We build packing lines for warehouses and mail-order firms, and sell them with machines bought in from specialists. We need a carton taping machine for sites where every carton may be a different size: the operator folds the top flaps and pushes the carton in, and the machine does the rest.

1. Tape the top and bottom centre seams in one pass, adapting to each carton without any setting by the operator.
2. Cartons: 200 mm long and up, 175 to 450 mm wide, 120 to 450 mm high, 1 to 50 kg.
3. A few sites run cartons up to 650 mm high. A one-off reset with hand tools is acceptable, and these sites can give up the lowest cartons.
4. 400 cartons an hour, for cartons 400 mm long.
5. Tape 48 mm wide on 76 mm cores, in 660 m rolls, changed without tools.
6. It stands between our conveyors, whose tops lie 700 to 800 mm above the floor.
7. No more than 1,600 x 1,000 mm on the floor and 220 kg. It must roll into place by hand and stay there.
8. Supply: 400 V three-phase from a 16 A IEC 60309 connector, 400 W of motor power, and air at 6 bar. Electrical parts to IP54.
9. People lean on machines. Allow 200 N sideways on any free end at the infeed and on any slender upright, and 300 N down on the loading surface.
10. After an emergency stop or loss of air, nothing may drop.
11. 200 machines a year.

The maker should be an ordinary packaging-machine firm, with sheet-metal work, machining, welding, coating and assembly, and suppliers for castings, mouldings, extrusions, rubber, springs, drives, pneumatics and electrics.

---

**What the carton asks for**

Two cartons set the loads. The 50 kg one weighs 490 N and has to be centred, carried and driven. The 1 kg one weighs 10 N, yet must still push its way through two taping devices. At 400 an hour I have 9 s for each.

I first weigh belts on the carton's sides against belts above and below. Side belts suit narrow cartons, but both driven units must then move with the width. With 110 N of taping resistance and about 150 N of drag under a 50 kg carton, they would squeeze a half-filled box with some 260 N a side at a friction of 0.5. Belts below carry the weight instead, and belts above add grip where the carton is pressed anyway. I choose top and bottom pairs.

The taping heads work between the belts. A head is 88 mm across its plates and the side plates that carry it are 122 mm apart outside, so the 50 mm belts start 65 mm from the middle. A 175 mm carton therefore rides on only 22.5 mm of each belt. I accept that.

**Two heads that must pass each other**

Each head is purely mechanical. The carton pushes a front roller back, a crossed link draws a rear roller in, and one spring returns both. Pressed in, the rollers are 113 mm apart, so a 200 mm carton reaches the second before it leaves the first. The knife lies between them.

The carton has to push hardest when the front roller's axis comes level with the carton's face, 40 mm from the pivot. There the spring pulls about 123 N on a lever of 31 mm, which is 123 x 31 / 40 = 95 N. The knife adds 51 x 42 / 140 = 15 N, so a head resists with up to about 110 N. The heads are staggered, as follows, so their peaks don't coincide.

At rest each front roller stands 88 mm out of its belts' face, and the lowest gap is 107 mm. In line they would collide, so I stagger the heads by 152 mm. The blade guard's prongs swing 1.5 mm outside the other head's arm cheeks, whose roller screws are sunk flush. Both heads share nearly all their pieces. They hang in bayonet slots; the upper one also has a keeper screw.

**Pressing down with the right force**

A column on one side would leave the other open, but the upper unit, estimated at 41 kg or 402 N, hangs 366 mm from the column's middle: 147 N m of constant roll. Two columns and a top beam remove it. Each is a lipped channel of 3 mm S235, 125 x 82 mm. If the unit's weight sits at its mid-length, the pitch is 402 x 0.112 = 45 N m, and carriage rollers 221 mm apart take about 100 N each. Acetal pads guide it across.

For the lift, motorised screws would have to find the carton's height and then limit their force. Air does both. Two 32 mm cylinders give 804 N at 5 bar against 402 N of weight. Going down, a relief setting of 1.5 bar carries 241 N and leaves 160 N on the carton. With belt friction of 0.5, the 1 kg carton is gripped by up to (160 + 170) x 0.5 = 165 N, against 110 N of taping. The heads' own rollers and knives take part of that pressure off the belts, so light cartons have little in hand. A blocking valve in each cylinder's port holds the unit when the air is dumped.

The 395 mm stroke gives gaps of 107 to 502 mm. For tall cartons the columns have five rows of holes 75 mm apart, so the whole portal can be bolted up to 225 mm higher.

**Driving**

Under the heaviest carton the lower belts drag on their acetal strips with (490 + 160) x 0.3 = 195 N. With all the taping force that makes 305 N. A 200 W gearmotor with 14 N m on 64 mm pulleys pulls 14 / 0.032 = 437 N. At 110 rpm the belts run at 22 m/min. One such motor drives each pair.

If one belt took the whole pull, 38.5 mm outside its bearing, the 15 mm C45 shaft would see 437 x 38.5 = 16.8 N m, or 51 MPa in bending, before the belt's own tension. That, the torque and the sharp shoulder at the bearing have still to be worked out against fatigue. It runs in 6002 bearings.

Above the cartons I use a toothed belt, which needs no oil. Below, a roller chain hangs between shaft and motor. Wear of 3% lengthens it by 16.6 mm, or 8.3 mm on the centres, so the motor's slots let it down by 10 mm. Its own weight tensions the chain and four bolts clamp it.

**Centring**

Two separate cylinders would push the carton to wherever the weaker one gave way. I use one, and mirror the two guide rails through a rocker and two links. Sliding 50 kg sideways over the infeed rollers takes about 200 N; the cylinder pulls 345 N at 5 bar. A panel regulator lowers this for weak cartons.

The rails are 38.1 mm stainless tubes on fingers that pass between the rollers. Their tops lie 90 mm above the belts, under the 107 mm lowest gap. They open to 506 mm and close to 156 mm between faces.

A 200 N hand on the infeed end puts 79.6 N m on the tube at its nearer screw hole, about 80 MPa. The more loaded finger takes 200 x (437 + 29) / 57 = 1,630 N. Left to itself, 26 x 6.35 mm at its waist and 95 mm below the rail's axis, it would see about 216 MPa, just over the yield of its stainless steel. The plates welded across both fingers stop them twisting apart and lower this, but by how much has to be tested. The 4.76 mm bracket behind the rail reaches about 195 MPa, close to the yield of its stainless steel. Each 19 mm guide bar takes 43.7 N m, or 64 MPa.

A sprung treadle between the rollers closes the rails. Its spring gives 31 N against 29 N of moving weight. At the trip point, 3.5 mm down, it gives 33 N and the valve's own spring 2 N, so a 1 kg carton has only 29 + 10 - 35 = 4 N to spare; to be tested. A photocell then lowers the upper unit, and the belts pause until a pressure switch shows that it has landed.

**Making it at 200 a year**

This volume pays for no press tools or moulds. Frame, covers and brackets are laser-cut and folded, mostly 3 mm S235, and welded or screwed. Pins and shafts are turned, and pads, hubs and some of the rollers are machined from acetal. Stainless steel goes where cartons rub. Motors, bearings, cylinders, valves, castors and electrics are bought.

**Cables to a moving head**

The upper motor's cable, the emergency stop's cable and an earth wire climb a mast on the far side and loop through conduit to a short mast on the upper unit. The mast is a 19 mm tube with a 1.5 mm wall. A 200 N hand at its top bends it with 200 x 0.355 = 71 N m at the foot, 211 MPa. S235 would leave almost nothing, so this tube is S355.

**Assembly and service**

The bed is welded and coated first. Then come the centring unit, the lower drive, end aprons, legs and rollers. Columns follow with their cylinders and carriages, then rails, upper unit and top beam. Air, controls, decks and heads come last. The belts have hinged lacing, so they change without taking the drive out. Setting the chain means removing a guard with two screws.

**Check against the brief**

1. Both seams in one pass, self-setting: provided; tape quality to be tested.
2. Width 156 to 506 mm and height 107 to 502 mm: met. Length: met by the 113 mm roller spacing. The 50 kg carton: met by calculation, with assumed friction. The 1 kg carton: to be tested, as its grip and its weight on the treadle have little in hand.
3. 650 mm high: met in height only, the gap reaching 727 mm in the top position. The lowest gap is then 332 mm. The conduit's loop at that height is to be tested, and how to hold and raise the portal while its eight screws are out must be worked out.
4. Rate: 0.6 s for the rails, 1.5 s down, 3.3 s through and 1.5 s up make 6.9 s against 9 s. To be tested with operators.
5. Tape: met. Sprung leaves hold the core, so no tools are needed. The lower roll comes out from under the bed, which means stooping.
6. Conveyor height: met, 670 to 850 mm. Each of the four legs is set by hand.
7. Floor space: met, 1,466 mm long with the castors swung outwards and about 882 mm wide. Mass: my budget is 162 kg, but the sheet gauges chosen bring the estimate to about 182 kg with castors and tape. Still under 220 kg; to be weighed. With a 50 kg carton that averages 58 kg a castor, each rated for 80 kg and braked. But on an uneven floor two diagonal ones may carry nearly all: 232 / 2 = 116 kg each, or 131 kg with the 300 N of point 9. Castors for at least 150 kg must therefore be fitted before release, and the legs' feet matched to them. Braked, the machine stays put under a 200 N push if friction on the floor is above 200 / 1,785 = 0.11.
8. Supply and 400 W: met. Motors are IP54 and the control box IP65; the push buttons, isolator handle, valve island and pressure switch must still be confirmed to IP54.
9. Hand loads: the mast's tube is met as above; the 3 mm sheet behind its foot and under the short mast is to be tested. The rail is to be tested: its bracket has only about 5% in hand, and its fingers rely on the plates that tie them together. Before release, fingers, plates and bracket must therefore be changed to duplex stainless steel 1.4462, which yields at no less than 450 MPa against the 216 MPa worked out above; it costs more, and the bracket's fold has to be tried in it. The upper tape roll's arm also stands up, on a 3 mm plate, and is to be tested. A tie under the treadle's tail takes the 300 N; to be tested. So are the infeed rollers' plastic ends; their tubes see only 300 x 0.213 / 4 = 16 N m, or 16 MPa.
10. Nothing drops: partly met. The blocking valves hold the unit, but if a carton is pulled from under it after a stop, the air shut in at 1.5 bar lets it sink by up to about 100 mm before it carries the full weight. The rails go limp, and there is no mechanical lock, so the upper unit must be propped before anyone works under it. Before release, each lift cylinder needs a spring-applied rod lock, tested to hold the whole 402 N alone and, after a stop, released by air only once the cylinders carry the unit again; its room in the column, and a hand release for anyone caught under the unit, have to be worked out.
11. 200 a year: about four a week, by processes the maker has; the hours each machine takes are still to be worked out.

The model doesn't yet have the changes named in points 7, 9 and 10: its castors are still those for 80 kg, its fingers, plates and bracket are still of the weaker stainless steel, and its lift cylinders still have no rod locks.

design.py (build123d, millimetres) builds the pieces and their assembly, and ends with product, the parts list, where each made piece names the folder of its shop programs. Part 1 of 6:

FILE: design.py
"""Random-size carton sealer with top and bottom belts. Cartons travel toward -x; the controls face -y."""

import math
from collections import defaultdict

from build123d import *


X, Y, Z = Vector(1, 0, 0), Vector(0, 1, 0), Vector(0, 0, 1)
NEAR, FAR = SIDES = (-1, 1)

# Stock gauges, their inner bend radii, and screw sizes
LEAF_T, BLADE_T, THIN, COVER, FRAME, PLATE, THICK, HEAVY = 0.46, 1.21, 1.52, 1.9, 3.04, 4.76, 6.35, 7.94
BEND_R = {LEAF_T: 2, THIN: 1.5, COVER: 2, FRAME: 3.5, PLATE: 5.5}
FOLD = FRAME + BEND_R[FRAME]
PITCH = {4: 0.7, 5: 0.8, 6: 1, 8: 1.25, 10: 1.5}
CLEAR = {4: 4.5, 5: 5.5, 6: 6.6, 8: 9, 10: 11}
SUNK_HEAD = {4: 8.96, 6: 13.44, 8: 17.92}  # ISO 10642
WASHER = {6: (6.4, 12, 1.6), 8: (8.4, 16, 1.6), 10: (10.5, 20, 2)}  # ISO 7089
CLINCH = {5: (6.4, 8.7, 2), 6: (8.7, 11, 4)}  # self-clinching nuts: hole, body, height
THIN_NUTS, ROD_PITCH = {10: (16, 5)}, 1.25  # ISO 4035; piston rods are M10 x 1.25
G_EIGHTH = (9.728, 0.907)  # ISO 228 G1/8
E_CLIP = {8: (16, 1)}  # DIN 6799: outside, thickness
CLIP_GROOVE_D, CLIP_GROOVE_W = 8, 1.05
LEAD_IN = 0.5

# Bed
BED_L, BED_W, BELT_Z = 1220, 650, 670
APRON_Z, APRON_H, APRON_LIP, APRON_FOOT, END_LIP = 480, 180, 38, 45, 18
APRON_TOP, APRON_Y, APRON_IN = APRON_Z + APRON_H, BED_W / 2, BED_W / 2 - FRAME
BEARER_XS, BEARER_W, BEARER_H, BEARER_TOP = (-485, 46), 50, 33, 585
DECK_X, DECK_Y, DECK_TOP, DECK_EDGE, DECK_SCREW_YS = (-591, 208), (119, 286), 668, 20, (150, 262)
DECK_BRACKET_Y, DECK_BRACKET_W = (130, 278), 24
REST_SCREW_Y, REST_SCREW_Z, REST_Z, REST_REACH = 178, 600, 583, 36
EARTH_AT = (27, 601)
FAR_EARTH_AT, HEAD_EARTH_AT = (150, 560), (190, 44)  # studs of the upper unit's earth wire
GROMMET_HOLE = 18

# Legs and castors
LEG_W, LEG_RETURN, LEG_LOW, LEG_TOP, LEG_TRAVEL = 82, 42, 107, 657, 180
LEG_BOLT_IN, LEG_BOLT_ZS, COACH_NECK = 48, (508, 628), 8.5
CASTOR_H, CASTOR_WHEEL_D, CASTOR_TRAIL = 105, 75, 30
CASTOR_TURNS = {(1, -1): -20, (1, 1): -12, (-1, -1): -24, (-1, 1): 100}
LEG_Z = CASTOR_H + THICK
INNER_LEG_H, INNER_LEG_PLAY, INNER_LEG_LIP, CASTOR_STEM = 364, 0.6, 24, 16
CLAMP_ZS, CLAMP_H, CLAMP_REACH, CLAMP_FOOT = (163, 241), 126, 52.5, 22
NUT_BAR, NUT_BAR_Z = (145, 25.4, 12.7), LEG_Z + 0.3  # it stands on the foot until its bolts are in

# Infeed rollers
ROLLER_XS, ROLLER_Z, ROLLER_D, ROLLER_WALL = (249, 302, 361, 429, 499, 568), 653, 31.75, 1.5
ROLLER_Y, ROLLER_CAP = (66, 279), 2
AXLE_D, AXLE_END_D, AXLE_END_L, AXLE_PLAY, AXLE_TILT = 7.938, 6, 8, 1, 7  # the outer end is tilted in under the apron's lip
RACK_X, RACK_H, RACK_Y = (225, 582), 20, APRON_Y - APRON_LIP - FRAME

# Belt drives
SPINE_Y = 61
SPINE_IN = SPINE_Y - PLATE
BELT_Y, BELT_W, BELT_T, PULLEY_D, RING_T = 65, 50, 5, 64, 3
BELT_R = PULLEY_D / 2 + BELT_T
LIFT_GAP, LIFT_STROKE = 502, 395
HEAD_Z = BELT_Z + LIFT_GAP
LOWER_SHAFT, UPPER_SHAFT, IDLER_X = (175, BELT_Z - BELT_R), (132, HEAD_Z + BELT_R), {"lower": -545, "upper": -555}
CHAIN_PITCH, SPROCKET_TEETH, CHAIN_LINKS, TIMING_PITCH, TIMING_TEETH, TIMING_LINKS = 9.525, 13, 58, 5, 22, 75  # 06B-1 and AT5
SPROCKET_D, TIMING_D, TIMING_W, TIMING_FLANGE_D, WHEEL_Y, CHAIN_Y = 43.5, 33.8, 20, 38, 20, 37.5
LOWER_LEAN, UPPER_LEAN = 8, 23
CHAIN_GUARD, CHAIN_GUARD_Z, CHAIN_GUARD_FOOT, CHAIN_GUARD_SCREWS = (27.5, 42), (-30, 184, 236), (50, 66), (41, (84, 150))  # along the chain, from the motor
LOWER_CENTRES, UPPER_CENTRES = (CHAIN_LINKS - SPROCKET_TEETH) / 2 * CHAIN_PITCH, (TIMING_LINKS - TIMING_TEETH) / 2 * TIMING_PITCH
LOWER_MOTOR = (LOWER_SHAFT[0] - LOWER_CENTRES * math.sin(math.radians(LOWER_LEAN)), LOWER_SHAFT[1] - LOWER_CENTRES * math.cos(math.radians(LOWER_LEAN)))
UPPER_MOTOR = (UPPER_SHAFT[0] - UPPER_CENTRES * math.sin(math.radians(UPPER_LEAN)), UPPER_SHAFT[1] + UPPER_CENTRES * math.cos(math.radians(UPPER_LEAN)))
MOTOR_FLANGE, MOTOR_FLANGE_T, MOTOR_BOLT, MOTOR_L, MOTOR_SHOULDER, MOTOR_BORE = 104, 10, 60 / math.sqrt(2), 224, 6, 40
MOTOR_RPM, MOTOR_NM = 1380 / 12.5, 14
MOTOR_TAKE_UP = (-10, 5)  # the lower motor slides down the chain's line to take up wear, and up it to slacken the chain
MOTOR_LOBE = 58  # how far the side plate reaches round that motor's axis
SHAFT_D, SHAFT_BAR, SHAFT_END, KEY_W, KEY_L, KEY_SEAT, KEY_TOP = 15, 19.05, 106.5, 5, 20, 3, 9.8
KEY_YS, END_THREAD = (-86, 34.5, 86), 12
BEARING_6002, BEARING_6001 = (15, 32, 9), (12, 28, 8)
HOUSING_L, HOUSING_H, HOUSING_T, HOUSING_BOLT, HOUSING_BORE = 76.2, 41.275, 11.112, 31, 27
BEARING_FLOAT, PAN_X, PAN_SCREW_X, PULLEY_BORE = 0.25, (76, 203), 22, SHAFT_D + 0.03  # the pulleys slide off by hand
HUB_D, PULLEY_RECESS = 23, (26, 8)
JOURNAL_D, SEAT_6002, SEAT_6001 = SHAFT_D + 0.01, BEARING_6002[1] + 0.02, BEARING_6001[1] - 0.02  # k5, G7 and N7
SHIM = (15.1, 20, 1)  # keeps hubs off the bearings' outer rings
BEARING_Y = SPINE_IN - BEARING_FLOAT
WHEEL_L = BEARING_Y - BEARING_6002[2] - SHIM[2] - WHEEL_Y
IDLER_COLLAR, IDLER_STEP, IDLER_END, IDLER_BORE, IDLER_CROWN = (22.225, 3.4), 16, 118, 24, (12, 0.5)
IDLER_TAKE_UP, IDLER_THREAD, IDLER_BLOCK = (-8, 5), 16, ((-26, 11), 11.112, 31.75)  # from where it is set, and from its axis
NIP_GUARD, NIP_SCREW_XS = (-50, -37), (-19, 4)  # its finger lies 3 from the belt
TENSION_Y, TENSION_X, TENSION_H, TENSION_TAB, TENSION_SCREW = SPINE_IN - IDLER_BLOCK[1] / 2, -596, 26, 14, {"lower": 40, "upper": 30}
TIE_D, TIE_BORE, TIE_THREAD, SQUARE_TIE, SQUARE_TIE_Y = 12.7, 13, 15, 19.05, 30
BELT_BED_L, BELT_BED_H, BELT_BED_W, BELT_BED_SCREW, STRIP_T, STRIP_SCREW = 590, 42, 57.5, 248, 4, 275
LOWER_BED_X, UPPER_BED_X, BELT_BED_DROP = -190, -212, 26
SPINE_X, SPINE_TOP, INFEED_Z, SPINE_TOE, SPINE_NOTCH = (-598, 590), 660, 608, (572, 579), (23, 12)
EXIT_COVER_X, EXIT_TIE_XS = (-590, -432), (-516, -493)

# Treadle
TREADLE_X, TREADLE_W, TREADLE_TOP, TREADLE_RAMP, TREADLE_DROP = (20, 563), 96, 680, (30, 22), 13
TREADLE_SCREW_XS = (317, 471)
LEVER_XS, LEVER_Z, LEVER_L, LEVER_RISE, LEVER_BAR = (285, 555), 622, 50, 33, (38.1, 19.05)
LEVER_ENDS, LEVER_SLEEVE_D = (-LEVER_L - 8, 10), 17
LEVER_REACH = math.sqrt(LEVER_L**2 - LEVER_RISE**2)
LEVER_SHIFT = math.sqrt(LEVER_L**2 - (LEVER_RISE - TREADLE_DROP) ** 2) - LEVER_REACH
LEVER_ANGLE = math.degrees(math.asin(LEVER_RISE / LEVER_L))
LEVER_SWING = LEVER_ANGLE - math.degrees(math.asin((LEVER_RISE - TREADLE_DROP) / LEVER_L))
CARRIER_X, CARRIER_W, CARRIER_Z, STOP_AT, STOP_PLAY = (232, 532), 45, 645, (395, 640), 0.8
CARRIER_BOSS, TAIL_TIE_X = (22.225, 10), 125  # a tie under the treadle's tail takes a hand's weight
SHELF_T, SENSOR_X, SENSOR_SHELF, SPRING_SHELF, SHELF_SEAT = 12.7, 432, (44.45, 14), (31.75, 7), (27.5, 3)  # width, and screws from the middle
SPRING_X = TREADLE_SCREW_XS[0]  # under the treadle's centre of gravity
TREADLE_SPRING = dict(wire=1.6, outer=26.6, active_coils=7, free_length=114, fitted_length=TREADLE_TOP - PLATE - FRAME - INFEED_Z - SHELF_T + SHELF_SEAT[1])  # 31 N against 29 N of weight

# Centring rails
CENTRE_X, RAIL_X, RAIL_Y, RAIL_Z, RAIL_D, RAIL_WALL, RAIL_STROKE = 361, (-175, 798), 272, 741, 38.1, 1.2, 175
BRACKET_L, BRACKET_Y, BRACKET_TOP, RAIL_SCREW_X, FINGER_TOP = 122, (256, 302), 754, 39, 697
FINGER_Y = (255, 281)
RAIL_CORE, SETTING_THREAD = (34.925, 110), 10
SLIDER, SLIDER_Y, SLIDER_OUT, SLIDER_Z, BAR_ZS, BAR_D = (50.8, 101.6, 101.6), 260, 44.45, 512.5, (550, 594), 19.05
SLIDER_BUSH = (31.75, 41.275)  # ball bushing for a 3/4 inch shaft
SLIDER_SEAT = SLIDER_BUSH[0] + 0.03
FINGER_SCREW_Y, FINGER_SCREW_ZS, FINGER_WIDE, BAR_THREAD = 11, (526, 572), (514, 630), 16
CRADLE_X, CRADLE_Y, CRADLE_TOP, CRADLE_SCREWS, CRADLE_WINDOW = (325, 460), 312, 610, ((340, 435), 289), (22, (45, 255))
ROCKER_R, LINK_L, LINK_W = 110, 168, 28
LINK_PIN, LINK_PIN_COLLAR, ROCKER_SEAT, ROCKER_BUSH_FLANGE = (12.7, 8.2), (22.225, 2.4), 15.875, (22.2, 1.6)
LINK_GAP = LINK_PIN_COLLAR[1] + ROCKER_BUSH_FLANGE[1]
LINK_PIN_L = LINK_GAP + THICK + 0.2
ROCKER_ANGLE, ROCKER_SHUT = (math.degrees(math.acos((y**2 + ROCKER_R**2 - LINK_L**2) / (2 * y * ROCKER_R))) for y in (SLIDER_Y, SLIDER_Y - RAIL_STROKE))
PUSHER_X, PUSHER_Z, PUSHER_THREAD, LUG_Y = 434, 540, 30, -222

# Portal and lift
COLUMN_X, COLUMN_W, COLUMN_D, COLUMN_LIP, COLUMN_Z, COLUMN_TOP = -60.5, 125, 82, 22, 268, 1357
COLUMN_BOLT_X, COLUMN_BOLT_Z, BRIDGE_STEP, BRIDGE_HOLES = 48.5, 590, 75, 5  # three raised bridge positions
BEAM_TOP, BEAM_H, BEAM_SCREW_YS, BEAM_SCREW_Z = 1364, 52, (346, 378), 1330
CARRIAGE_W, CARRIAGE_Y, CARRIAGE_Z, CARRIAGE_H = 79.8, (331, 398), 1042, 288
PAD_T, PAD_H, PAD_ZS, PAD_PLAY, PAD_CHAMFER, PAD_SCREW_Y = 19.05, 40, (1067, 1288), 0.5, 3.5, 18
BEARING_626, PAD_DOWEL, PAD_WINDOW, PAD_ROLLER_PLAY = (6, 19, 6), 28, (6.35, 26), 0.25  # a roller in each pad takes the upper unit's pitch
PAD_ROLLER_X = PAD_T + PAD_PLAY - PAD_ROLLER_PLAY - BEARING_626[1] / 2
COLUMN_Y, RAM_Y = APRON_Y + COLUMN_D / 2, 358
RAM_PIN_Z, RAM_TOP, RAM_LUG_Z, RAM_EYE_W, RAM_PIN_D = 296, 815, 1235, 26, 12
ROD_THREAD, ROD_SETTING, PIN_PLATE = 22, 2, (70, 50)  # nuts on the rod level the carriage by 2 either way

# Upper unit
UPPER_X, UPPER_Z, UPPER_TOP = (-598, 253), HEAD_Z + 10, HEAD_Z + 83
COVER_SCREWS, COVER_REAR, COVER_TAB, NOSE_LIP = ((50, UPPER_TOP - 24), (231, UPPER_TOP - 15)), -102, (26, 9), 20
CROSS_LUG, CROSS_LUG_SCREWS = ((-130, 10), 33), [(x, UPPER_TOP - 24) for x in (-115, -5)]
REAR_TIE, REAR_TIE_X, REAR_SCREW_Y = 12.7, -586, 36
NOSE_AT, NOSE_D, NOSE_W, NOSE_EDGE = (235, HEAD_Z + 30), 56, 37, 1.5
GUARD_X, GUARD_Z, GUARD_Y = (-597, 155), (HEAD_Z + 4, HEAD_Z + 81), SPINE_Y + BELT_BED_W + COVER
CROSS_BLOCK, CROSS_Y, CROSS_H, CROSS_SCREW_YS, CROSS_SCREW_Z = (69.85, 25.4), 322, 36, (271, 297), UPPER_TOP + 17
CROSS_BLOCK_Y = 257
DRIVE_X, DRIVE_Y, DRIVE_TOP = (22, 138), 14, 1392
STOP_BOX_X, STOP_BOX, STOP_SCREWS = 195, (72, 64), ((-18, -22), (-18, 22))
MAST_D, MAST_WALL, STUB_AT, STUB_H, CABLE_HOLE_AT = 19.05, 1.5, (166, 46), 122, (148, -28)
MAST_X, MAST_Z, MAST_FOOT, CONDUIT_D = 80, (560, 1000), (64, 70, 610), 24
CABLE_WAY = 13.5
MAST_Y = APRON_Y + PLATE + MAST_D / 2
CONDUIT_LOOP = [("frame", (90, 300, 1455), (1, -3, 3)), ("head", (164, 56, 1507), (0.4, -1, -3))]

# Tape head: x from the front pivot, z from the belts' face into the frame
UPPER_HEAD_X, LOWER_HEAD_X = -202, -50
BAYONET, BAYONET_DIP, STUD_D, STUD_RELIEF, KEEPER_AT = 24, 3, 7.5, (7.7, 2.5), (-262, 60)  # only the upper head has a keeper screw
STUD_SHOULDER, STUD_TIP = SPINE_IN - 0.3, SPINE_Y - 0.5
HEAD_IN, PIVOT_Z, PIVOT_SPAN, ARM_IN = 41, 40, 325, 28
ARM_L, ARM_SWING, ARM_REST, CRANK_R, CRANK_REST = 108, 84, 2.7, 32, 142.3
FRONT_PIVOT, REAR_PIVOT = (0, PIVOT_Z), (-PIVOT_SPAN, PIVOT_Z)
GUIDE_AT, WRAP_AT, ANCHOR_AT, ONE_WAY_AT, ROLL_AT = (16, 138), (34, 66), (-205, 82), (-31, 131), {"upper": (-153, 384), "lower": (-153, 315)}
ARM_WRAP, TAIL_REST, TAIL_L, TAIL_W = (-16, -44), 15, 30, 14
ARM_BOW, ARM_W, ARM_HOLE_AT = {"front": (-26, -60), "rear": (26, -59)}, 24, (19, -82)  # the front bow keeps 3 clear of a carton's edge
ANCHOR_STEP, PIVOT_COLLAR = 12, (18, 6.7)  # two more holes set the main spring
TYRE_D, TYRE_L, CORE_D, ARM_SPACER_D, GUIDE_D, ONE_WAY_D = 40, 54, 28, 9.525, 20, 30
KNURLED_D, KNURLED_RIM = 15, 18
TYRE_BORE, CORE_HOLE, CORE_L, GUIDE_RIM, GUIDE_L, ARM_THREAD = CORE_D - 0.8, 9.8, 2 * ARM_IN - 0.6, 24, 2 * HEAD_IN - 0.6, 13
BUSH_D, BUSH_FLANGE, KNIFE_IN = 18, (24, 3), 34.5
BUSH_OVER = 0.04  # sintered bushes come this much over their nominal seats
KNIFE_REST, KNIFE_SWING, KNIFE_L, KNIFE_CROWN = 22, 13, 200, (-168, 17)
SHOE_X, SHOE_T, SHOE_SCREWS = -160, 2.5, ((-169, 3), (-186, 1.5))
KNIFE_TAIL, KNIFE_TAIL_W, KNIFE_HOOK_R, KNIFE_STOP_R, KNIFE_POST_X, STOP_SLEEVE = 66, 14, 42, 58, -117, (16, 9.2, 12)
BLADE_R, BLADE_W, BLADE_Z, BLADE_TEETH, BLADE_TOOTH, BLADE_BEVEL, BLADE_SCREW = 140, 64, (-6, 14.5), 12, 4, 20, (20, 8)
GUARD_PIN, GUARD_SWING, GUARD_WEB, GUARD_OUT, FELT = (-148.5, 11), 100, (8.5, 16.7), 34.1, (60, 6, 3)  # web and felt swing inside the knife's edge, clear of the carton
PRONG_L, PRONG_W, PRONG_LEAN = 59, 5, 8
TAPE_PEEL, TAPE_TRACK = -32, 48.6
ROLL_D, CORE_BORE, TAPE_W, TAPE_T, ROLL_ARM_W, ROLL_ARM_Z, ROLL_ARM_SCREW = 200, 76.2, 48, 0.2, 50.8, 112, (14, 131)
SPINDLE_D, SPINDLE_COLLAR, SPINDLE_L, SPINDLE_STUD, HUB_L, HUB_POCKET = 15, (25.4, 4.65), 50, 25, 56, (32, 28)
HUB_OD, HUB_NOSE, HUB_RECESS, HUB_FLANGE = 75.5, (30, 44, 6), (40, 3), (86, (HUB_L - TAPE_W) / 2)
LEAF_W, LEAF_XS, LEAF_GROOVE, LEAF_FLOOR, LEAF_SCREW = 10, (0, 11, 24, 39), 11.113, 34, 5  # foot, heel, knee and tip
ONE_WAY_PIN, ONE_WAY_COLLAR, CLUTCH = (9.525, 70), (17, 12.5), (15.875, 12.7)
ONE_WAY_BORE, CLUTCH_SEAT, HUB_BORE = 11, CLUTCH[0], SPINDLE_D + 0.5
HOOK_GROOVE, SPRING_POST = (3, 1.2), (14, 9)  # width and depth; length and thread
BRUSH_BAR, BRUSH_W, BRUSH_SCREW_Y, BRUSH_BACK, BRISTLE, CRANK_LOBE = 12.7, 66, 20, 2, (3, 28), 9  # the bristles reach 7 past the belts' face
HUB_SPRING = dict(wire=1.6, outer=21, active_coils=4, free_length=40, fitted_length=25)  # a lock nut sets it

# Controls and air
BOX_X, BOX_Z, BOX, LID_D, BOX_WALL = 251, 553, (250, 150, 100), 18, 3
BOX_SCREWS, SEALING_WASHER = [(x, z) for x in (146, 345) for z in (493, 600)], (5.1, 10, 1.5)
DIN_Z, DIN_SCREW_XS, DIN_BOSS = 535, (146, 356), (10, 7)
GLAND_XS, GLAND_Z, GLAND_HOLE = (168, 195, 222, 249, 277, 306), 603, 24
DEVICE_H, TERMINAL_OUT, ISOLATOR, BUTTON_DEEP, BUTTON_TERMINAL = 70, 23, (42, 48, 44), 42, 6
DEVICES = [  # x, width, depth, poles
    ("Transformer", 147.5, 35, 58, 3), ("Terminal block", 182, 31.2, 33, 6), ("Contactor", 231, 45, 62, 4),
    ("Overload relay", 277, 45, 70, 3), ("Overload relay", 323, 45, 70, 3), ("Fuse terminals", 358.5, 23.7, 50, 3), ("Holding relay", 203, 9, 34, 1),
]
ISOLATOR_AT, BUTTON_XS, BUTTON_Z, PANEL_HOLE = (187, 544), (273, 334), 602, 22.5
FILTER_X, FILTER_Y, FILTER_Z, FILTER_SCREW_X, AIR_IN_AT = -403, -355, 573, 12, (-342, 551)
REGULATOR_XS, REGULATOR_Z, REGULATOR_HOLE = (-286, -198), 560, 31
VALVE_PLATE_X, VALVE_PLATE_Y, ISLAND_AT, ISLAND_SCREW_X = (-430, -160), (-316, -170), (-290, -205), 107
VALVE_PLATE_SCREWS = ((-400, -200), -298)
INLET_AT, INLET_BOX, INLET_SCREW_X, MAST_HOLE_Z = (-300, 560), (80, 42), 26, 520
MAINS_D, MAINS_CLIP_YS, MAINS_CLIP_Z, MAINS_CLIP = 7, (-150, 150), 570, (12, 2, 1.2)  # a clip's reach, tab and band
PHOTOCELL_X, PHOTOCELL_Z, PHOTOCELL, PHOTOCELL_SCREW_ZS = 222, 575, (20, 18, 40), (594, 608)  # it looks up between belt and rollers


def polar(centre, radius, angle):
    return centre[0] + radius * math.cos(math.radians(angle)), centre[1] + radius * math.sin(math.radians(angle))


FRONT_ROLLER, REAR_ROLLER = polar(FRONT_PIVOT, ARM_L, ARM_REST - 90), polar(REAR_PIVOT, ARM_L, -ARM_REST - 90)
FRONT_CRANK, REAR_CRANK = polar(FRONT_PIVOT, CRANK_R, CRANK_REST), polar(REAR_PIVOT, CRANK_R, CRANK_REST + 180 - ARM_SWING)
TAIL_STOP = polar(polar(REAR_PIVOT, TAIL_L - 4, TAIL_REST + ARM_SWING), (TAIL_W + TIE_D) / 2, TAIL_REST + ARM_SWING + 90)
BRUSH_AT = (REAR_CRANK[0] - CRANK_LOBE - BRUSH_BAR / 2, REAR_CRANK[1])
KNIFE_POSTS = [  # the stop at rest, the stop at full swing, and the spring's anchor
    (-(KNIFE_TAIL_W + STOP_SLEEVE[0]) / 2, PIVOT_Z + KNIFE_STOP_R),
    polar(polar(FRONT_PIVOT, KNIFE_STOP_R, 90 - KNIFE_SWING), (KNIFE_TAIL_W + ARM_SPACER_D) / 2, -KNIFE_SWING),
    (KNIFE_POST_X, PIVOT_Z + KNIFE_HOOK_R),
]
MAIN_SPRING = dict(wire=2.5, outer=18, active_coils=46, free_length=143, fitted_length=math.dist(FRONT_CRANK, ANCHOR_AT) - (ARM_SPACER_D + TIE_D) / 2)  # 54 to 136 N
KNIFE_SPRING = dict(wire=1.4, outer=9.4, active_coils=46, free_length=79, fitted_length=-KNIFE_POST_X - (KNIFE_TAIL_W + ARM_SPACER_D) / 2)  # 37 to 51 N


# ---------------------------------------------------------------- features


def aim(point, way=Z, across=None):
    """A place at the point whose z axis runs along the way."""
    return Plane(origin=Vector(point), x_dir=across, z_dir=Vector(way)).location


def slab(x, y, z, mode=Mode.ADD):
    """A block between two values on each axis."""
    with Locations((min(x), min(y), min(z))):
        Box(abs(x[1] - x[0]), abs(y[1] - y[0]), abs(z[1] - z[0]), align=Align.MIN, mode=mode)


def pegs(starts, way, d, length, mode=Mode.ADD):
    with Locations(*[aim(start, way) for start in starts]):
        Cylinder(d / 2, length, align=(Align.CENTER, Align.CENTER, Align.MIN), mode=mode)


def holes(starts, way, d, depth):
    pegs(starts, way, d, depth, Mode.SUBTRACT)


def cones(starts, way, d, height):
    with Locations(*[aim(start, way) for start in starts]):
        Cone(d / 2, 0, height, align=(Align.CENTER, Align.CENTER, Align.MIN), mode=Mode.SUBTRACT)


def blind_threads(starts, way, d, depth):
    """Tapped holes, drilled three pitches deeper than their thread."""
    core, drilled = d - PITCH[d], depth + 3 * PITCH[d]
    holes(starts, way, d, depth)
    holes(starts, way, core, drilled)
    cones([Vector(start) + way * drilled for start in starts], way, core, 0.3 * core)


def sunk_holes(starts, way, d, depth, below=0):
    holes(starts, way, CLEAR[d], depth)
    cones(starts, way, SUNK_HEAD[d] + 2 * below, SUNK_HEAD[d] / 2 + below)


def outline(*corners):
    """A face through corners (x, y), or (x, y, radius) where they are rounded."""
    with BuildSketch() as face:
        area = sum(a[0] * b[1] - b[0] * a[1] for a, b in zip(corners, corners[1:] + corners[:1]))
        Polygon(*[corner[:2] for corner in corners[:: 1 if area > 0 else -1]], align=None)
        for x, y, radius in (corner for corner in corners if len(corner) > 2):
            fillet(face.vertices().sort_by_distance((x, y, 0))[0], radius)
    return face.sketch


def folded(t, *corners):
    """The section of a folded sheet: one face runs through the corners, and the metal lies to its left."""
    points = [Vector(corner) for corner in corners]
    lefts = [Z.cross(b - a).normalized() for a, b in zip(points, points[1:])]
    face, back = [corners[0]], [tuple(points[0] + lefts[0] * t)[:2]]
    for point, a, b in zip(points[1:], lefts, lefts[1:]):
        outer = a.cross(b).Z > 0
        face.append((point.X, point.Y, BEND_R[t] + t * outer))
        back.append((*tuple(point + (a + b) * (t / (1 + a.dot(b))))[:2], BEND_R[t] + t * (not outer)))
    return outline(*face, corners[-1], tuple(points[-1] + lefts[-1] * t)[:2], *back[::-1])


def along_x(section, x0, x1, mode=Mode.ADD):
    """Extrudes a section drawn in (y, z)."""
    extrude(Plane.YZ.offset(x0) * section, amount=x1 - x0, dir=X, mode=mode)


def along_y(section, y0, y1, mode=Mode.ADD):
    """Extrudes a section drawn in (x, z)."""
    extrude(Plane.XZ.offset(-y0) * section, amount=y1 - y0, dir=Y, mode=mode)


def along_z(section, z0, z1, mode=Mode.ADD):
    extrude(Plane.XY.offset(z0) * section, amount=z1 - z0, dir=Z, mode=mode)


def turned(*corners, mode=Mode.ADD):
    """Revolves corners (radius, z) about the z axis."""
    revolve(Plane.XZ * outline(*corners), Axis.Z, mode=mode)


def slot(a, b, width):
    """A slot between two centres."""
    with BuildSketch() as face:
        SlotCenterPoint(((a[0] + b[0]) / 2, (a[1] + b[1]) / 2), b, width)
    return face.sketch


def rounded(x, y, radius):
    return outline((x[0], y[0], radius), (x[1], y[0], radius), (x[1], y[1], radius), (x[0], y[1], radius))


def hexagon(across_flats):
    with BuildSketch() as face:
        RegularPolygon(across_flats / 2, 6, major_radius=False)
    return face.sketch


def sleeve(d, bore, length, edge=0):
    """The corners of a plain sleeve; edge breaks its outer ends."""
    ends = [(d / 2 - edge, 0), (d / 2, edge), (d / 2, length - edge), (d / 2 - edge, length)] if edge else [(d / 2, 0), (d / 2, length)]
    return [(bore / 2, 0), *ends, (bore / 2, length)]


def keyway(z0, z1):
    slab((0, KEY_TOP), (-KEY_W / 2, KEY_W / 2), (z0, z1), Mode.SUBTRACT)


def tangent(a, b):
    """Where a band leaves wheel a and meets wheel b; a wheel is (x, y, radius), the radius negative if it is wrapped clockwise."""
    heading = math.degrees(math.atan2(b[1] - a[1], b[0] - a[0]) - math.asin((b[2] - a[2]) / math.dist(a[:2], b[:2])))
    return polar(a, a[2], heading - 90), polar(b, b[2], heading - 90)


def threaded(start, wheels, end, t):
    """The section of a tape that runs from start round the wheels to end."""
    path = [(*start, 0), *wheels, (*end, 0)]
    with BuildSketch() as face:
        with BuildLine():
            tips = []
            for shift in (-t / 2, t / 2):
                runs = [tangent((*a[:2], a[2] + shift), (*b[:2], b[2] + shift)) for a, b in zip(path, path[1:])]
                for run, after in zip(runs, runs[1:] + [None]):
                    line = Line(*run)
                    if after:
                        TangentArc(run[1], after[0], tangent=line % 1)
                tips.append((runs[0][0], runs[-1][1]))
            for a, b in zip(*tips):
                Line(a, b)
        make_face()
    return face.sketch


# ---------------------------------------------------------------- bed and legs


def make_side_apron(side):
    """Origin: middle of the lower outer edge, +y into the bed. The far one is turned half round."""

    def web(*spots):
        return [(-side * x, 0, z - APRON_Z) for x, z in spots]

    def foot(xs, y):
        return [(-side * x, APRON_Y - abs(y), 0) for x in xs]

    with BuildPart() as apron:
        along_x(folded(FRAME, (APRON_LIP, APRON_H), (0, APRON_H), (0, 0), (APRON_FOOT, 0)), FRAME - BED_L / 2, BED_L / 2 - FRAME)
        with Locations(*web(*[(end * (BED_L / 2 + FRAME - LEG_BOLT_IN), z) for end in SIDES for z in LEG_BOLT_ZS])):
            Box(COACH_NECK, 2 * FRAME, COACH_NECK, mode=Mode.SUBTRACT)
        holes(web(*[(COLUMN_X + s * COLUMN_BOLT_X, COLUMN_BOLT_Z - k * BRIDGE_STEP) for s in SIDES for k in range(2)]), Y, CLEAR[8], FRAME)
        holes(foot(*CRADLE_SCREWS), Z, CLEAR[8], FRAME)
        if side == NEAR:
            holes(web(*BOX_SCREWS), Y, CLINCH[5][0], FRAME)
            holes(web(*[(x, GLAND_Z) for x in GLAND_XS]), Y, GLAND_HOLE, FRAME)
            holes(web(*[(x, REGULATOR_Z) for x in REGULATOR_XS]), Y, REGULATOR_HOLE, FRAME)
            holes(web(EARTH_AT, *[(FILTER_X + s * FILTER_SCREW_X, FILTER_Z) for s in SIDES]), Y, CLEAR[5], FRAME)
            holes(web(AIR_IN_AT), Y, GROMMET_HOLE, FRAME)
            holes(foot(*VALVE_PLATE_SCREWS), Z, CLEAR[6], FRAME)
        else:
            holes(web(INLET_AT), Y, GLAND_HOLE, FRAME)
            holes(web(*[(INLET_AT[0] + s * INLET_SCREW_X, INLET_AT[1]) for s in SIDES], FAR_EARTH_AT), Y, CLEAR[5], FRAME)
            holes(web((MAST_X, MAST_HOLE_Z)), Y, GROMMET_HOLE, FRAME)
            holes(web(*[(MAST_X + s * (MAST_FOOT[0] / 2 - 10), MAST_FOOT[2]) for s in SIDES]), Y, CLEAR[6], FRAME)
    return apron.part


def make_end_apron(infeed):
    """Origin: middle of the lower outer edge, -x into the bed."""
    half = APRON_Y - 4
    with BuildPart() as apron:
        along_y(folded(FRAME, (-APRON_LIP, 0), (0, 0), (0, APRON_H), (-END_LIP, APRON_H)), -half, half)
        for s in SIDES:
            slab((-APRON_LIP, 0), (s * (APRON_Y - APRON_FOOT - 1), s * half), (0, FOLD), Mode.SUBTRACT)
            slab((-APRON_LIP, 0), (s * (APRON_Y - APRON_LIP - 1), s * half), (APRON_H - FOLD, APRON_H), Mode.SUBTRACT)
        with Locations(*[(0, s * (APRON_Y + FRAME - LEG_BOLT_IN), z - APRON_Z) for s in SIDES for z in LEG_BOLT_ZS]):
            Box(2 * FRAME, COACH_NECK, COACH_NECK, mode=Mode.SUBTRACT)
        if infeed:
            holes([(0, s * REST_SCREW_Y, REST_SCREW_Z - APRON_Z) for s in SIDES], -X, CLEAR[5], FRAME)
        else:
            holes([(0, s * TENSION_Y, LOWER_SHAFT[1] - APRON_Z) for s in SIDES], -X, 12, FRAME)  # key holes for the belt tensioners
    return apron.part


def make_spine_rest():
    with BuildPart() as rest:
        along_y(folded(FRAME, (-REST_REACH, 0), (0, 0), (0, 30)), -REST_SCREW_Y - 15, REST_SCREW_Y + 15)
        holes([(0, s * REST_SCREW_Y, REST_SCREW_Z - REST_Z) for s in SIDES], -X, CLEAR[5], FRAME)
        for s in SIDES:  # the side plates' toes stand in these slots
            slab((-REST_REACH, SPINE_TOE[1] + 1.5 + FRAME - BED_L / 2), (s * (SPINE_IN - 0.25), s * (SPINE_Y + 0.25)), (0, FRAME), Mode.SUBTRACT)
    return rest.part


def make_bearer():
    half = BEARER_W / 2
    with BuildPart() as bearer:
        along_y(folded(FRAME, (half, -BEARER_H), (half, 0), (-half, 0), (-half, -BEARER_H)), -APRON_IN, APRON_IN)
        holes([(0, s * SQUARE_TIE_Y, 0) for s in SIDES], -Z, CLEAR[8], FRAME)
        holes([(-half, y, MAINS_CLIP_Z - BEARER_TOP) for y in MAINS_CLIP_YS], X, CLEAR[4], FRAME)
    return bearer.part


def make_deck_bracket():
    (y0, y1), high = DECK_BRACKET_Y, DECK_TOP - FRAME - BEARER_TOP
    with BuildPart() as bracket:
        along_x(folded(PLATE, (y1 - y0, 0), (y1 - y0, high), (0, high), (0, 0)), -DECK_BRACKET_W / 2, DECK_BRACKET_W / 2)
        holes([(0, y - y0, high) for y in DECK_SCREW_YS], -Z, 4, PLATE)
    return bracket.part


def make_deck(side):
    """Origin: on the bed's middle, in the deck's top face."""
    (x0, x1), (y0, y1) = DECK_X, DECK_Y
    with BuildPart() as deck:
        along_x(folded(FRAME, (y1, -DECK_EDGE), (y1, 0), (y0, 0), (y0, -DECK_EDGE)), x0, x1 - FOLD - 1)
        along_y(folded(FRAME, (x1, -DECK_EDGE), (x1, 0), (x1 - 2 * FOLD, 0)), y0 + FOLD + 1, y1 - FOLD - 1)
        sunk_holes([(x, y, 0) for x in BEARER_XS for y in DECK_SCREW_YS], -Z, 4, FRAME)
        if side == NEAR:
            mirror(about=Plane.XZ, mode=Mode.REPLACE)
    return deck.part


def axle_slots(top, y0, y1):
    for x in ROLLER_XS:
        along_y(slot((x, ROLLER_Z - top + 0.15), (x, 5), AXLE_END_D + 0.3), y0, y1, Mode.SUBTRACT)


def make_roller_rack():
    with BuildPart() as rack:
        slab(RACK_X, (0, FRAME), (-RACK_H, 0))
        axle_slots(APRON_TOP, 0, FRAME)
    return rack.part


def make_outer_leg():
    """Origin: on the floor under the outer corner; +x and +y run into the bed."""
    with BuildPart() as leg:
        along_z(folded(FRAME, (LEG_RETURN, LEG_W), (0, LEG_W), (0, 0), (LEG_W, 0), (LEG_W, LEG_RETURN)), LEG_LOW, LEG_TOP)
        slab((LEG_W - FOLD, LEG_W), (0, LEG_W), (APRON_Z - 1, LEG_TOP), Mode.SUBTRACT)
        slab((0, LEG_W), (LEG_W - FOLD, LEG_W), (APRON_Z - 1, LEG_TOP), Mode.SUBTRACT)
        with Locations(*[(LEG_BOLT_IN, 0, z) for z in LEG_BOLT_ZS]):
            Box(COACH_NECK, 2 * FRAME, COACH_NECK, mode=Mode.SUBTRACT)
        with Locations(*[(0, LEG_BOLT_IN, z) for z in LEG_BOLT_ZS]):
            Box(2 * FRAME, COACH_NECK, COACH_NECK, mode=Mode.SUBTRACT)
    return leg.part


DIAGONAL = Vector(1, 1, 0).normalized()
CLAMP_FACE = (LEG_W + FRAME + CLAMP_REACH) / math.sqrt(2)
INNER_FACE = CLAMP_FACE - FRAME


def make_inner_leg():
    """Two bolts draw its slotted flat against the clamp; its sides stand clear of the outer leg."""
    out, back = LEG_W - FRAME - INNER_LEG_PLAY, FRAME + INNER_LEG_PLAY
    corner = INNER_FACE * math.sqrt(2) - out
    with BuildPart() as leg:
        along_z(folded(FRAME, (out - INNER_LEG_LIP, back), (out, back), (out, corner), (corner, out), (back, out), (back, out - INNER_LEG_LIP)), 0, INNER_LEG_H)
        face = Plane(origin=DIAGONAL * INNER_FACE, x_dir=Z, z_dir=DIAGONAL)
        extrude(face * slot((CLAMP_ZS[0] - LEG_Z + 0.5, 0), (CLAMP_ZS[1] - LEG_Z + LEG_TRAVEL - 0.5, 0), CLEAR[10]), amount=-FRAME, mode=Mode.SUBTRACT)
    return leg.part


def make_foot():
    with BuildPart() as foot:
        along_z(rounded(*[(FRAME + INNER_LEG_PLAY, LEG_W - FRAME - INNER_LEG_PLAY)] * 2, 4), 0, THICK)
        holes([(LEG_W / 2, LEG_W / 2, 0)], Z, CLEAR[10], THICK)
    return foot.part


def make_leg_clamp():
    out, mid = LEG_W + FRAME, sum(CLAMP_ZS) / 2
    with BuildPart() as clamp:
        along_z(folded(FRAME, (out, CLAMP_REACH - CLAMP_FOOT), (out, CLAMP_REACH), (CLAMP_REACH, out), (CLAMP_REACH - CLAMP_FOOT, out)), -CLAMP_H / 2, CLAMP_H / 2)
        holes([DIAGONAL * CLAMP_FACE + Z * (z - mid) for z in CLAMP_ZS], -DIAGONAL, CLEAR[10], FRAME)
    return clamp.part


def make_nut_bar():
    long, wide, thick = NUT_BAR
    with BuildPart() as bar:
        slab((0, long), (-wide / 2, wide / 2), (0, thick))
        holes([(z - NUT_BAR_Z, 0, 0) for z in CLAMP_ZS], Z, 10, thick)
    return bar.part


# ---------------------------------------------------------------- infeed rollers


def make_infeed_roller():
    with BuildPart() as roller:
        turned(*sleeve(ROLLER_D, ROLLER_D - 2 * ROLLER_WALL, ROLLER_Y[1] - ROLLER_Y[0]))
    return roller.part


AXLE_L = RACK_Y - SPINE_Y + 2 * (AXLE_END_L - AXLE_PLAY)


def make_roller_axle():
    end, body = AXLE_END_D / 2, AXLE_D / 2
    half = [(0, 0), (end - LEAD_IN, 0), (end, LEAD_IN), (end, AXLE_END_L), (body, AXLE_END_L)]
    with BuildPart() as axle:
        turned(*half, *[(r, AXLE_L - z) for r, z in half[::-1]])
    return axle.part


# ---------------------------------------------------------------- belt drives


def take_up_slots(spots, lean, d, y0, y1):
    """Slots along which the lower gearmotor is let down as its chain wears; lean is from the upright toward +x."""
    for spot in spots:
        along_y(slot(*[polar(spot, shift, 90 - lean) for shift in MOTOR_TAKE_UP], d), y0, y1, Mode.SUBTRACT)


def motor_bolts(centre):
    return [(centre[0] + a * MOTOR_BOLT, centre[1] + b * MOTOR_BOLT) for a in SIDES for b in SIDES]


def take_up_slot(x, z, d):
    along_y(slot(*[(x + shift, z) for shift in IDLER_TAKE_UP], d), 0, PLATE, Mode.SUBTRACT)


def drive_seats(shaft_x, idler_x, z, head_x, stud_z):
    """What both pairs of side plates have: seats for drive shaft, idler axle and tape head."""
    holes([(shaft_x, 0, z)], Y, HUB_D + 3, PLATE)
    holes([(shaft_x + s * HOUSING_BOLT, 0, z) for s in SIDES], Y, CLEAR[6], PLATE)
    take_up_slot(idler_x, z, BEARING_6001[0] + 0.3)
    slab((TENSION_X - 5, TENSION_X + THICK), (0, PLATE), (z - TENSION_TAB / 2 - 0.1, z + TENSION_TAB / 2 + 0.1), Mode.SUBTRACT)
    wide, seat = STUD_D + 0.4, stud_z + 0.2
    for x in (head_x, head_x - PIVOT_SPAN):  # bayonet slots, in whose dips the tape head's studs lie
        along_y(slot((x, seat), (x, seat + BAYONET_DIP), wide), 0, PLATE, Mode.SUBTRACT)
        along_y(slot((x, seat + BAYONET_DIP), (x + BAYONET, seat + BAYONET_DIP), wide), 0, PLATE, Mode.SUBTRACT)
        slab((x + BAYONET - wide / 2, x + BAYONET + wide / 2), (0, PLATE), (seat + BAYONET_DIP, 0), Mode.SUBTRACT)


SPINE_TIES = [(x, LEVER_Z) for x in LEVER_XS] + [STOP_AT]
SQUARE_TIES = [(x, BEARER_TOP + SQUARE_TIE / 2) for x in BEARER_XS] + [(x, SPINE_TOP - SQUARE_TIE / 2) for x in EXIT_TIE_XS] + [(TAIL_TIE_X, TREADLE_TOP - PLATE - TREADLE_DROP - 0.7 - SQUARE_TIE / 2)]
SHELF_SCREWS = [(x + s * screw, INFEED_Z + SHELF_T / 2) for x, (_, screw) in ((SENSOR_X, SENSOR_SHELF), (SPRING_X, SPRING_SHELF)) for s in SIDES]

def make_spine_plate(side):
    """Side plate of the lower drive. Origin: top edge, at the bed's middle. The far one carries the gearmotor."""
    (x0, x1), low, infeed, rest = SPINE_X, BEARER_TOP - SPINE_TOP, INFEED_Z - 3 - SPINE_TOP, REST_Z + FRAME - SPINE_TOP
    mx, mz = LOWER_MOTOR[0], LOWER_MOTOR[1] - SPINE_TOP
    left, right, bottom = mx - MOTOR_LOBE, mx + MOTOR_LOBE, mz - MOTOR_LOBE + MOTOR_TAKE_UP[0]
    lobe = [(left, low, 8), (left, bottom, 12), (right, bottom, 12), (right, low - 30), (228, low)] if side == FAR else [(228, low, 8)]
    notch = [(CENTRE_X - 32, infeed), (CENTRE_X - 29, infeed + 12, 2), (CENTRE_X + 29, infeed + 12, 2), (CENTRE_X + 32, infeed)]
    toe = [(SPINE_TOE[0] - 14, infeed, 5), (SPINE_TOE[0], rest), (SPINE_TOE[0], rest - FRAME), (SPINE_TOE[1], rest - FRAME), (SPINE_TOE[1], rest)]
    corner = [(x0 + SPINE_NOTCH[0], 0), (x0 + SPINE_NOTCH[0], -SPINE_NOTCH[1]), (x0, -SPINE_NOTCH[1])]  # the nip guard passes here
    with BuildPart() as plate:
        along_y(outline((x0, low, 4), *lobe, (252, infeed, 8), *notch, *toe, (x1, rest), (x1, 0, 3), *corner), 0, PLATE)
        drive_seats(LOWER_SHAFT[0], IDLER_X["lower"], LOWER_SHAFT[1] - SPINE_TOP, LOWER_HEAD_X, BELT_Z - PIVOT_Z - SPINE_TOP)
        holes([(LOWER_BED_X + k * BELT_BED_SCREW, 0, BELT_Z - BELT_T - STRIP_T - BELT_BED_DROP - SPINE_TOP) for k in (-1, 0, 1)], Y, CLEAR[6], PLATE)
        holes([(x, 0, z - SPINE_TOP) for x, z in SPINE_TIES + SHELF_SCREWS], Y, CLEAR[6], PLATE)
        sunk_holes([(x, PLATE * (side == FAR), z - SPINE_TOP) for x, z in SQUARE_TIES], -side * Y, 6, PLATE)  # flush beside the belts
        axle_slots(SPINE_TOP, 0, PLATE)
        if side == FAR:
            take_up_slots([(mx, mz)], LOWER_LEAN, MOTOR_BORE, 0, PLATE)
            take_up_slots(motor_bolts((mx, mz)), LOWER_LEAN, CLEAR[8], 0, PLATE)
            holes([(Pos(mx, 0, mz) * Rot(0, LOWER_LEAN, 0) * Pos(spot)).position for spot in CHAIN_GUARD_SPOTS], Y, 4, PLATE)
            holes([(PHOTOCELL_X, 0, z - SPINE_TOP) for z in PHOTOCELL_SCREW_ZS], Y, 4, PLATE)
    return plate.part


CHAIN_GUARD_SPOTS = [(-CHAIN_GUARD_SCREWS[0], 0, z) for z in CHAIN_GUARD_SCREWS[1]]


def make_chain_guard():
    """Origin: on the side plate, at the motor's axis; the chain runs along +z."""
    (half, deep), (low, housing, top), (foot, foot_z), fold = CHAIN_GUARD, CHAIN_GUARD_Z, CHAIN_GUARD_FOOT, THIN + BEND_R[THIN]
    low, edge = low + MOTOR_TAKE_UP[0], WASHER[8][2] + 1  # it clears the sprocket and the motor's washers over the whole take-up
    with BuildPart() as guard:
        along_z(folded(THIN, (-foot, -THIN), (-half, -THIN), (-half, -deep), (half, -deep), (half, -edge)), low + fold + 1, top)
        slab((-foot, THIN - half), (-fold - 1, 0), (low, foot_z), Mode.SUBTRACT)
        slab((-foot, half), (-HOUSING_T - 1.5, 0), (housing, top), Mode.SUBTRACT)
        along_y(slot((0, LOWER_CENTRES - 1), (0, top), SHAFT_BAR + 5), -deep, THIN - deep, Mode.SUBTRACT)
        along_x(folded(THIN, (-deep, low + 3 * fold), (-deep, low), (-1, low)), fold + 1 - half, half - fold - 1)
        holes(CHAIN_GUARD_SPOTS, -Y, CLEAR[4], THIN)
    return guard.part


REAR_TIE_AT = (REAR_TIE_X, UPPER_TOP - COVER - REAR_TIE / 2)


def make_upper_plate():
    """Side plate of the upper unit. Origin: top edge, over the bed's middle."""
    (x0, x1), low = UPPER_X, UPPER_Z - UPPER_TOP
    with BuildPart() as plate:
        along_y(outline((x0, low + 14), (x0 + 14, low), (x1, low, 8), (x1, 0, 5), (x0, 0, 3)), 0, PLATE)
        drive_seats(UPPER_SHAFT[0], IDLER_X["upper"], UPPER_SHAFT[1] - UPPER_TOP, UPPER_HEAD_X, HEAD_Z + PIVOT_Z - UPPER_TOP)
        for k in (-1, 0, 1):  # belt bed and guard follow the idler
            take_up_slot(UPPER_BED_X + k * BELT_BED_SCREW, HEAD_Z + BELT_T + STRIP_T + BELT_BED_DROP - UPPER_TOP, CLEAR[6])
        holes([(UPPER_HEAD_X + KEEPER_AT[0], 0, HEAD_Z + KEEPER_AT[1] - UPPER_TOP)], Y, CLINCH[6][0], PLATE)
        holes([(x, 0, z - UPPER_TOP) for x, z in [NOSE_AT, REAR_TIE_AT, *COVER_SCREWS]], Y, CLEAR[6], PLATE)
        holes([(x, 0, z - UPPER_TOP) for x, z in CROSS_LUG_SCREWS], Y, CLEAR[8], PLATE)
        slab([UPPER_SHAFT[0] + s * (HUB_D + 3) / 2 for s in SIDES], (0, PLATE), (low, UPPER_SHAFT[1] - UPPER_TOP), Mode.SUBTRACT)  # shaft and pulleys drop out here for a new toothed belt
    return plate.part


PAN_Z = UPPER_SHAFT[1] - HOUSING_H / 2 - THIN
PAN_SCREWS = [(UPPER_SHAFT[0] + k * PAN_SCREW_X, s * (SPINE_IN - HOUSING_T / 2)) for k in SIDES for s in SIDES]


def make_nose_pan():  # keeps fingers from the toothed belt
    high = UPPER_TOP - FRAME - 2 - PAN_Z
    with BuildPart() as pan:
        along_y(folded(THIN, (PAN_X[0], high), (PAN_X[0], 0), (PAN_X[1], 0), (PAN_X[1], high)), 0.5 - SPINE_IN, SPINE_IN - 0.5)
        holes([(x, y, 0) for x, y in PAN_SCREWS], Z, CLEAR[4], THIN)
    return pan.part


def make_spacer_bar(d, length, thread, depth):
    """Round bar, tapped at both ends."""
    with BuildPart() as bar:
        turned(*sleeve(d, 0, length, LEAD_IN))
        blind_threads([(0, 0, 0)], Z, thread, depth)
        blind_threads([(0, 0, length)], -Z, thread, depth)
    return bar.part


def make_round_tie():
    return make_spacer_bar(TIE_D, 2 * SPINE_IN, 6, TIE_THREAD)


def cross_bar(wide, high, half, screw_xs=(0,), thread=6):
    """Flat bar along y between two plates, tapped at both ends."""
    slab((-wide / 2, wide / 2), (-half, half), (-high / 2, high / 2))
    for s in SIDES:
        blind_threads([(x, s * half, 0) for x in screw_xs], -s * Y, thread, 10)


def make_square_tie():
    with BuildPart() as tie:
        cross_bar(SQUARE_TIE, SQUARE_TIE, SPINE_IN)
        holes([(0, s * SQUARE_TIE_Y, -SQUARE_TIE / 2) for s in SIDES], Z, 8, SQUARE_TIE)
    return tie.part


def make_rear_tie():
    with BuildPart() as tie:
        cross_bar(REAR_TIE, REAR_TIE, SPINE_IN)
        holes([(0, s * REAR_SCREW_Y, REAR_TIE / 2) for s in SIDES], -Z, 5, REAR_TIE)
    return tie.part


def make_tension_bar():
    with BuildPart() as bar:
        slab((0, THICK), (0.2 - SPINE_IN, SPINE_IN - 0.2), (-TENSION_H / 2, TENSION_H / 2))
        slab((0, THICK), (-SPINE_Y, SPINE_Y), (-TENSION_TAB / 2, TENSION_TAB / 2))
        holes([(0, s * TENSION_Y, 0) for s in SIDES], X, CLEAR[6], THICK)
    return bar.part


def make_exit_cover():
    with BuildPart() as cover:
        along_z(rounded(EXIT_COVER_X, (-SPINE_Y, SPINE_Y), 3), 0, FRAME)
        holes([(x, s * SQUARE_TIE_Y, 0) for x in EXIT_TIE_XS for s in SIDES], Z, CLEAR[8], FRAME)
    return cover.part


def make_bearing_housing():
    with BuildPart() as housing:
        slab((-HOUSING_L / 2, HOUSING_L / 2), (-HOUSING_H / 2, HOUSING_H / 2), (-HOUSING_T, 0))
        seat, deep = SEAT_6002 / 2, BEARING_6002[2] + 2 * BEARING_FLOAT
        turned((0, 0), (seat + LEAD_IN, 0), (seat, -LEAD_IN), (seat, -deep), (HOUSING_BORE / 2, -deep), (HOUSING_BORE / 2, -HOUSING_T), (0, -HOUSING_T), mode=Mode.SUBTRACT)
        holes([(s * HOUSING_BOLT, 0, 0) for s in SIDES], -Z, 6, HOUSING_T)
        blind_threads([(s * PAN_SCREW_X, HOUSING_H / 2, -HOUSING_T / 2) for s in SIDES], -Y, 4, 8)
    return housing.part


SHAFT_SHOULDERS = (BEARING_6002[2] - BEARING_Y, WHEEL_Y)


def make_drive_shaft():
    r, bar, (near, far) = JOURNAL_D / 2, SHAFT_BAR / 2, SHAFT_SHOULDERS
    with BuildPart() as shaft:
        turned((0, -SHAFT_END), (r - LEAD_IN, -SHAFT_END), (r, LEAD_IN - SHAFT_END), (r, near), (bar, near), (bar, far), (r, far), (r, SHAFT_END - LEAD_IN), (r - LEAD_IN, SHAFT_END), (0, SHAFT_END))
        for z in KEY_YS:  # DIN 6885 A
            along_x(slot((0, z - (KEY_L - KEY_W) / 2), (0, z + (KEY_L - KEY_W) / 2), KEY_W), SHAFT_D / 2 - KEY_SEAT, bar, Mode.SUBTRACT)
        for s in SIDES:
            blind_threads([(0, 0, s * SHAFT_END)], -s * Z, 6, END_THREAD)
    return shaft.part


PULLEY_NOSE = BELT_Y - BEARING_Y - SHIM[2]


def make_drive_pulley():
    r, bore, (recess, deep) = PULLEY_D / 2 - RING_T, PULLEY_BORE / 2, PULLEY_RECESS
    with BuildPart() as pulley:
        turned((bore, -PULLEY_NOSE), (HUB_D / 2, -PULLEY_NOSE), (HUB_D / 2, 0), (r - LEAD_IN, 0), (r, LEAD_IN), (r, BELT_W - LEAD_IN), (r - LEAD_IN, BELT_W), (recess / 2, BELT_W), (recess / 2, BELT_W - deep), (bore, BELT_W - deep))
        keyway(-PULLEY_NOSE, BELT_W - deep)
    return pulley.part


def make_friction_ring():
    with BuildPart() as ring:
        turned(*sleeve(PULLEY_D, PULLEY_D - 2 * RING_T, BELT_W))
    return ring.part


def make_end_washer():
    with BuildPart() as washer:
        turned(*sleeve(24, CLEAR[6], FRAME))
    return washer.part


IDLER_NECK, IDLER_GROOVE = SPINE_IN + 0.4, BELT_Y + BELT_W


def make_idler_axle():
    """A stub for one idler, with z from the machine's middle. A screw from inside draws its collar onto the side plate."""
    r, collar, face, step = BEARING_6001[0] / 2, IDLER_COLLAR[0] / 2, SPINE_Y + IDLER_COLLAR[1], IDLER_STEP / 2
    with BuildPart() as axle:
        turned((0, IDLER_NECK), (r, IDLER_NECK), (r, SPINE_Y), (collar, SPINE_Y), (collar, face), (step, face), (step, BELT_Y), (r, BELT_Y), (r, IDLER_END - LEAD_IN), (r - LEAD_IN, IDLER_END), (0, IDLER_END))
        turned(*[(x, z + IDLER_GROOVE) for x, z in sleeve(2 * r, CLIP_GROOVE_D, CLIP_GROOVE_W)], mode=Mode.SUBTRACT)
        blind_threads([(0, 0, IDLER_NECK)], Z, 8, IDLER_THREAD)
    return axle.part


def make_idler_block():
    """Origin: on the side plate, at the idler's axis; +y is outward. Either edge may lie on top."""
    (x0, x1), thick, high = IDLER_BLOCK
    with BuildPart() as block:
        slab((x0, x1), (-thick, 0), (-high / 2, high / 2))
        sunk_holes([(0, -thick, 0)], Y, 8, thick)
        holes([(x0, -thick / 2, 0)], X, 6, -x0)
        for s in SIDES:
            blind_threads([(x, -thick / 2, s * high / 2) for x in NIP_SCREW_XS], -s * Z, 4, 7)
    return block.part


def make_nip_guard():
    """Rides on a lower idler's block, and fills the wedge between belt and exit apron."""
    (rear, front), ((_, end), thick, _), reach = NIP_GUARD, IDLER_BLOCK, BELT_Y + BELT_W + 2 - SPINE_IN
    with BuildPart() as guard:
        along_z(outline((rear, -thick, 2), (end, -thick, 2), (end, -0.5, 2), (front, -0.5), (front, reach, 2), (rear, reach, 2)), -FRAME / 2, FRAME / 2)
        holes([(x, -thick / 2, -FRAME / 2) for x in NIP_SCREW_XS], Z, CLEAR[4], FRAME)
    return guard.part


def make_idler():
    r, seat, wide, (run, crown) = PULLEY_D / 2, SEAT_6001 / 2, BEARING_6001[2], IDLER_CROWN
    half = [(IDLER_BORE / 2, wide), (seat, wide), (seat, LEAD_IN), (seat + LEAD_IN, 0), (r - crown, 0), (r, run)]
    with BuildPart() as idler:
        turned(*half, *[(r, BELT_W - z) for r, z in half[::-1]])
    return idler.part


def make_belt_bed():
    """Origin: middle of the edge between its web and the side plate; the belt runs over +z."""
    with BuildPart() as bed:
        along_x(folded(FRAME, (BELT_BED_W, -BELT_BED_H), (BELT_BED_W, 0), (0, 0), (0, -BELT_BED_H)), -BELT_BED_L / 2, BELT_BED_L / 2)
        holes([(k * BELT_BED_SCREW, 0, -BELT_BED_DROP) for k in (-1, 0, 1)], Y, CLEAR[6], FRAME)
        holes([(s * BELT_BED_SCREW, BELT_BED_W, -BELT_BED_DROP) for s in SIDES], -Y, CLINCH[6][0], FRAME)
        holes([(s * STRIP_SCREW, BELT_Y + BELT_W / 2 - SPINE_Y, 0) for s in SIDES], -Z, CLEAR[4], FRAME)
    return bed.part


def make_wear_strip():
    with BuildPart() as strip:
        along_z(rounded((-BELT_BED_L / 2, BELT_BED_L / 2), (-BELT_W / 2, BELT_W / 2), 5), 0, STRIP_T)
        sunk_holes([(s * STRIP_SCREW, 0, STRIP_T) for s in SIDES], -Z, 4, STRIP_T, 0.3)
    return strip.part


# ---------------------------------------------------------------- treadle


def make_treadle():
    (x0, x1), (ramp, slope) = TREADLE_X, TREADLE_RAMP
    with BuildPart() as treadle:
        along_y(folded(PLATE, polar((x1, 0), ramp, -slope), (x1, 0), (x0, 0)), -TREADLE_W / 2, TREADLE_W / 2)
        sunk_holes([(x, 0, 0) for x in TREADLE_SCREW_XS], -Z, 6, PLATE)
    return treadle.part
